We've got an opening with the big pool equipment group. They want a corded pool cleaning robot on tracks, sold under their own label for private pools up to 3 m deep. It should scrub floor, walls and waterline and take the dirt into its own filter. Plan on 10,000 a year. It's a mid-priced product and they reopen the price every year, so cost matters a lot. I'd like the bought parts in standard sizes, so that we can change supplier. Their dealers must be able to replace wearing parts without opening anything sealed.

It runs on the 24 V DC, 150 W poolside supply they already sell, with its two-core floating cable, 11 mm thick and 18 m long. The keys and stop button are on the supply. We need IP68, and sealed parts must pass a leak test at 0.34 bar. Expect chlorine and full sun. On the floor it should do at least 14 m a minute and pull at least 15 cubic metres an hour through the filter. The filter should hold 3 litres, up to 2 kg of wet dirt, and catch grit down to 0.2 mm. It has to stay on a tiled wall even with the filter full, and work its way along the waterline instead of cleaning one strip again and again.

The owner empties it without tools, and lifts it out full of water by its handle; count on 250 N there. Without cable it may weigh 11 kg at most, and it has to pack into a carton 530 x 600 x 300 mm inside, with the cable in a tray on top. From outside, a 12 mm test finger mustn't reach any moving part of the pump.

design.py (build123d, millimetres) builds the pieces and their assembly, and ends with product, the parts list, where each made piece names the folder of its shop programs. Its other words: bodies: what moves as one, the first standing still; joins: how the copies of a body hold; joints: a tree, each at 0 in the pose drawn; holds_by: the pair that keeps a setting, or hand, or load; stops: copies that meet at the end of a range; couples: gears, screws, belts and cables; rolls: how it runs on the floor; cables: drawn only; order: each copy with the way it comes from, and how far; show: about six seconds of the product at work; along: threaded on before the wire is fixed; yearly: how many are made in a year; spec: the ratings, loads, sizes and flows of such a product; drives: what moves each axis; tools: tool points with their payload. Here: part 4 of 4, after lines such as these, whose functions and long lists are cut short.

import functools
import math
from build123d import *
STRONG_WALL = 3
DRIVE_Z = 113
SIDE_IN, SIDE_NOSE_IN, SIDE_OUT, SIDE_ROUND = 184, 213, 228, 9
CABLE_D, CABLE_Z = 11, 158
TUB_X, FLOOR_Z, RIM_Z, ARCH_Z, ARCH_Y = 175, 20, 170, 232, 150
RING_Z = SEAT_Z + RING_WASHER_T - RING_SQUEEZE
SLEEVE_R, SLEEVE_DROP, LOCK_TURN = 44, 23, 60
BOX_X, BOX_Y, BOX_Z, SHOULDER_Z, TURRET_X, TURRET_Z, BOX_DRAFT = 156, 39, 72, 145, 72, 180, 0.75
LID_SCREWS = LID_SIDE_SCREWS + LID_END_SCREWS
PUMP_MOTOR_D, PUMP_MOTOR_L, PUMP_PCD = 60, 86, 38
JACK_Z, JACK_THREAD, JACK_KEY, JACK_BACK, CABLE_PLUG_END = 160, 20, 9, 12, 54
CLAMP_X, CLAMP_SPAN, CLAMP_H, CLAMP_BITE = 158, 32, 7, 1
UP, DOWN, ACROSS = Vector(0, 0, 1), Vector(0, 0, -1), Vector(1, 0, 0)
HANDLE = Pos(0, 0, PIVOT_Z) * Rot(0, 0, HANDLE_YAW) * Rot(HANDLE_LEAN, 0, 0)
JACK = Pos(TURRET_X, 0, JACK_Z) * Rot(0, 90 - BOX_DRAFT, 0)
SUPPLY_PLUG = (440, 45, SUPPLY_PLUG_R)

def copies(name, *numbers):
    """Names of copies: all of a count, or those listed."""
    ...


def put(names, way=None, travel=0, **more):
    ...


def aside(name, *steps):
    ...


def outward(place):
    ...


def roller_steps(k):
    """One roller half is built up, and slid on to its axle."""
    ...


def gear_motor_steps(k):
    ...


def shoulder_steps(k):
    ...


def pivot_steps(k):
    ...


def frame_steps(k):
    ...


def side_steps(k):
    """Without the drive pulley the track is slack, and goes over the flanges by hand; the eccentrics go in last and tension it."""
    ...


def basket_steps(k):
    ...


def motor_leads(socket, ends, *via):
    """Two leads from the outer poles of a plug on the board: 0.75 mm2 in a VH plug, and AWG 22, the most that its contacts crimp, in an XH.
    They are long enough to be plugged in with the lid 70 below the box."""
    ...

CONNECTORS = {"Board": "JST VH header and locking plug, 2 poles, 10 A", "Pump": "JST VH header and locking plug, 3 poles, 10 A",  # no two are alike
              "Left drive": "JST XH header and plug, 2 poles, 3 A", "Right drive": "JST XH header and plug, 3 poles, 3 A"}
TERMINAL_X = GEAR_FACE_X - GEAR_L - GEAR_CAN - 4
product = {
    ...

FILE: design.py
    # +24 V, 6.2 A: from the isolated poolside supply, which holds the keys and the stop button and trips on overload, by the floating cable and its socket to J1.
    # Pump motor, 2.8 A at work and 4.2 A rated: fuse F1 of 5 A, transistor Q1, shunt and amplifier U5, plug J2, and the cut-out in its winding.
    # Left and right gear motor, 0.45 A at work and 1 A rated, held to 1.15 A: fuse F2 of 2.5 A, bridges U3 and U4 with a shunt each, plugs J3 and J4.
    # +5 V, 20 mA: from F2 and regulator U1, for the controller U2, which reads the three shunts, tilt switches SW1 and SW2, thermistor and leak probe, all on the board.
    # U2 throttles the pump through Q1, so that the three motors together take at most 6.2 A.
    "cables": [
        # The cable is 18 m long, with floats clipped along it
        {"d": CABLE_D, "finish": "#1580e8 rubber", "through": [["frame", point, way] for point, way in (
            ((JACK * Pos(0, 0, CABLE_PLUG_END)).position, [1, 0, 0]), ([CLAMP_X, 0, CABLE_Z], [1, 0, 0]), ([TUB_X - STRONG_WALL, 0, CABLE_Z], [1, 0, 0]), ([SIDE_OUT, 0, CABLE_Z + 1], [1, 0, 0]),
            ([285, 0, 147], [1, 0, -0.5]), ([362, 0, 84], [1, 0, -1]), (SUPPLY_PLUG, [1, 1, 0]))]},
        *motor_leads("supply", [([TURRET_X - JACK_BACK, s * 3, JACK_Z], [1, 0, 0]) for s in (-1, 1)], ((75, 27, 112), [1, 0, 0], 1), ((105, 27, 112), [1, 0, 0], 1), ((117, 27, 124), [0, 0, 1], 1),
                     ((105, 27, 136), [-1, 0, 0], 1), ((62, 22, 136), [-1, -0.3, 0], 1), ((45, 9, 149), [0, -0.5, 1], 1)),
        *motor_leads("pump", [([s * 6, -18, TURRET_Z - PUMP_MOTOR_L - 4], [0, -1, 0]) for s in (1, -1)], ((46, -27, 106), [-1, 0, 0], 1), ((32, -28, 92), [-0.3, 0, -1], 1), ((15, -28, 80), [-1, 0, 0], 1),
                     ((-25, -28, 80), [-1, 0, 0], 0), ((-41, -11, 80), [0, 1, 0], 0), ((-20, 8, 82), [1, 0, 0], 0), ((0, -3, 87), [0, -1, 0], 0)),
        *motor_leads("left drive", [([-TERMINAL_X, s * 12, DRIVE_Z], [0, 0, -1]) for s in (1, -1)], ((90, -28, 118), [0, 0, 1], 1), ((70, -30, 134), [-1, 0, 0], 0), ((0, -32.8, 136), [-1, 0, 0], 0),
                     ((-28, -24, 136), [-0.6, 1, 0], 0)),
        *motor_leads("right drive", [([TERMINAL_X, s * 12, DRIVE_Z], [0, 0, -1]) for s in (-1, 1)], ((116, -24, 122), [0, 0, 1], 1), ((100, -20, 137), [-1, 0, 0], 1), ((66, -14, 137), [-1, 0, 0], 1),
                     ((46, -8, 143), [-1, 0.3, 0], 1)),
    ],
    "order": [
        put("Tub-1"), put(copies("Drain flap", 2), DOWN, 20),
        aside("motor unit", put("Motor box-1"),
              aside("socket", put("Cable socket-1"), put("Socket gasket-1", -outward(JACK), 15)), put("@socket", path=[[16, 0, 0], [0, 0, 50]]), put("Socket nut-1", path=[[-11, 0, 0], [0, 0, -120]]),
              *gear_motor_steps(1), *gear_motor_steps(2),
              aside("pump motor", put("Pump plate-1"), put("Plate gasket-1", DOWN, 10), put(["Pump motor-1", "Pump shaft-1"], DOWN, 40), put(copies("Sealing washer", 4), UP, 12),
                    put(copies("Pump motor screw", 4), UP, 15), put("Pump seal-1", UP, 35)),
              put("@pump motor", UP, 115), put(copies("Pump plate screw", 4), UP, 35),
              aside("lid", put("Box lid-1"), put("Lid gasket-1", UP, 15), put("Desiccant-1", UP, 10), put(copies("Plate pad", 2), UP, 10),
                    aside("board", put("Control board-1"), *[put([f"{name} socket-1", f"{name} plug-1"], UP, 10) for name in CONNECTORS]), put("@board", UP, 15), put(copies("Board screw", 4), UP, 25)),
              put("@lid", DOWN, 70), put(copies("Lid screw", len(LID_SCREWS)), DOWN, 25),
              put("Propeller-1", UP, 22), put("Propeller screw-1", UP, 12), put("Duct-1", UP, 40), put(copies("Duct screw", 4), UP, 45)),
        put("@motor unit", UP, 180), put(copies("Box screw", 4), UP, 175), put("Clamp bracket-1", UP, 90), put(copies("Anchor screw", 2), ACROSS, 20), put("Grommet-1", ACROSS, 15),
        put("Cable plug-1", path=[list(outward(JACK) * 12), [0, 0, 90]]), put("Cable clamp-1", UP, 90), put(copies("Clamp screw", 2), UP, 90),
        put(copies("Bumper pin", 1, 2), ACROSS, 15), put(copies("Bumper pin", 3, 4), -ACROSS, 15), put("Bumper bottom-1", DOWN, 195),
        put("Bumper top-1", UP, 80), put(copies("Bumper screw", 10), DOWN, 40),
        *frame_steps(2),
        aside("front axle", put("Axle-1"), put("Centre disc-1", ACROSS, 230), *roller_steps(1), *roller_steps(4)), put("@front axle", path=[[10, 0, 0], [0, -100, 0]]),
        aside("rear axle", put("Axle-2"), put("Centre disc-2", ACROSS, 230), *roller_steps(2), *roller_steps(3)), put("@rear axle", path=[[10, 0, 0], [0, 100, 0]]),
        *frame_steps(1), *side_steps(1), *side_steps(2), *basket_steps(1), *basket_steps(2),
        aside("handle", put("Handle frame-1"), put("Grip cap-1", Plane(HANDLE).z_dir, 20), *shoulder_steps(1), *shoulder_steps(2), *pivot_steps(1), *pivot_steps(2)), put("@handle", UP, 60),
        put(copies("Bracket screw", 1, 2), ACROSS, 60), put(copies("Bracket screw", 3, 4), -ACROSS, 60),
        put(copies("Bracket nut", 1, 2), path=[[-8, 0, 0], [0, 0, 40]]), put(copies("Bracket nut", 3, 4), path=[[8, 0, 0], [0, 0, 40]]),
        aside("cover", put("Top cover-1"), put("Ring washer-1", UP, 12)), put("@cover", path=[[0, 0, 70], [0, -420, 0]]),
        put("Twist ring-1", turn={"at": [0, 0, RING_Z], "axis": [0, 0, 1], "angle": LOCK_TURN}, path=[[0, 0, 40], [0, -300, 0]]),
        put("Supply plug-1", UP, 30),
    ],
    "show": [
        {"move": {"right drive": 480, "left drive": 480, "pump": 1800}, "seconds": 2, "steady": True},
        {"move": {"right drive": 0, "left drive": 0, "pump": 3600, "handle": 35}, "seconds": 2, "steady": True},
        {"move": {"handle": -70}, "seconds": 1.2},
        {"move": {"handle": 0, "cover lock": LOCK_TURN}, "seconds": 1},
        {"move": {"cover lock": 0}, "seconds": 0.5},
    ],
    "spec": {
        "grams": 9500,
        "volts": 24, "watts": 150, "ip": 68,
        "loads": [{"on": "Handle frame-1", "newtons": 250, "way": [0, 0, 1]}, {"in": "Motor box-1", "bar": 0.34}],  # lifted full of water; the leak test
    },
}
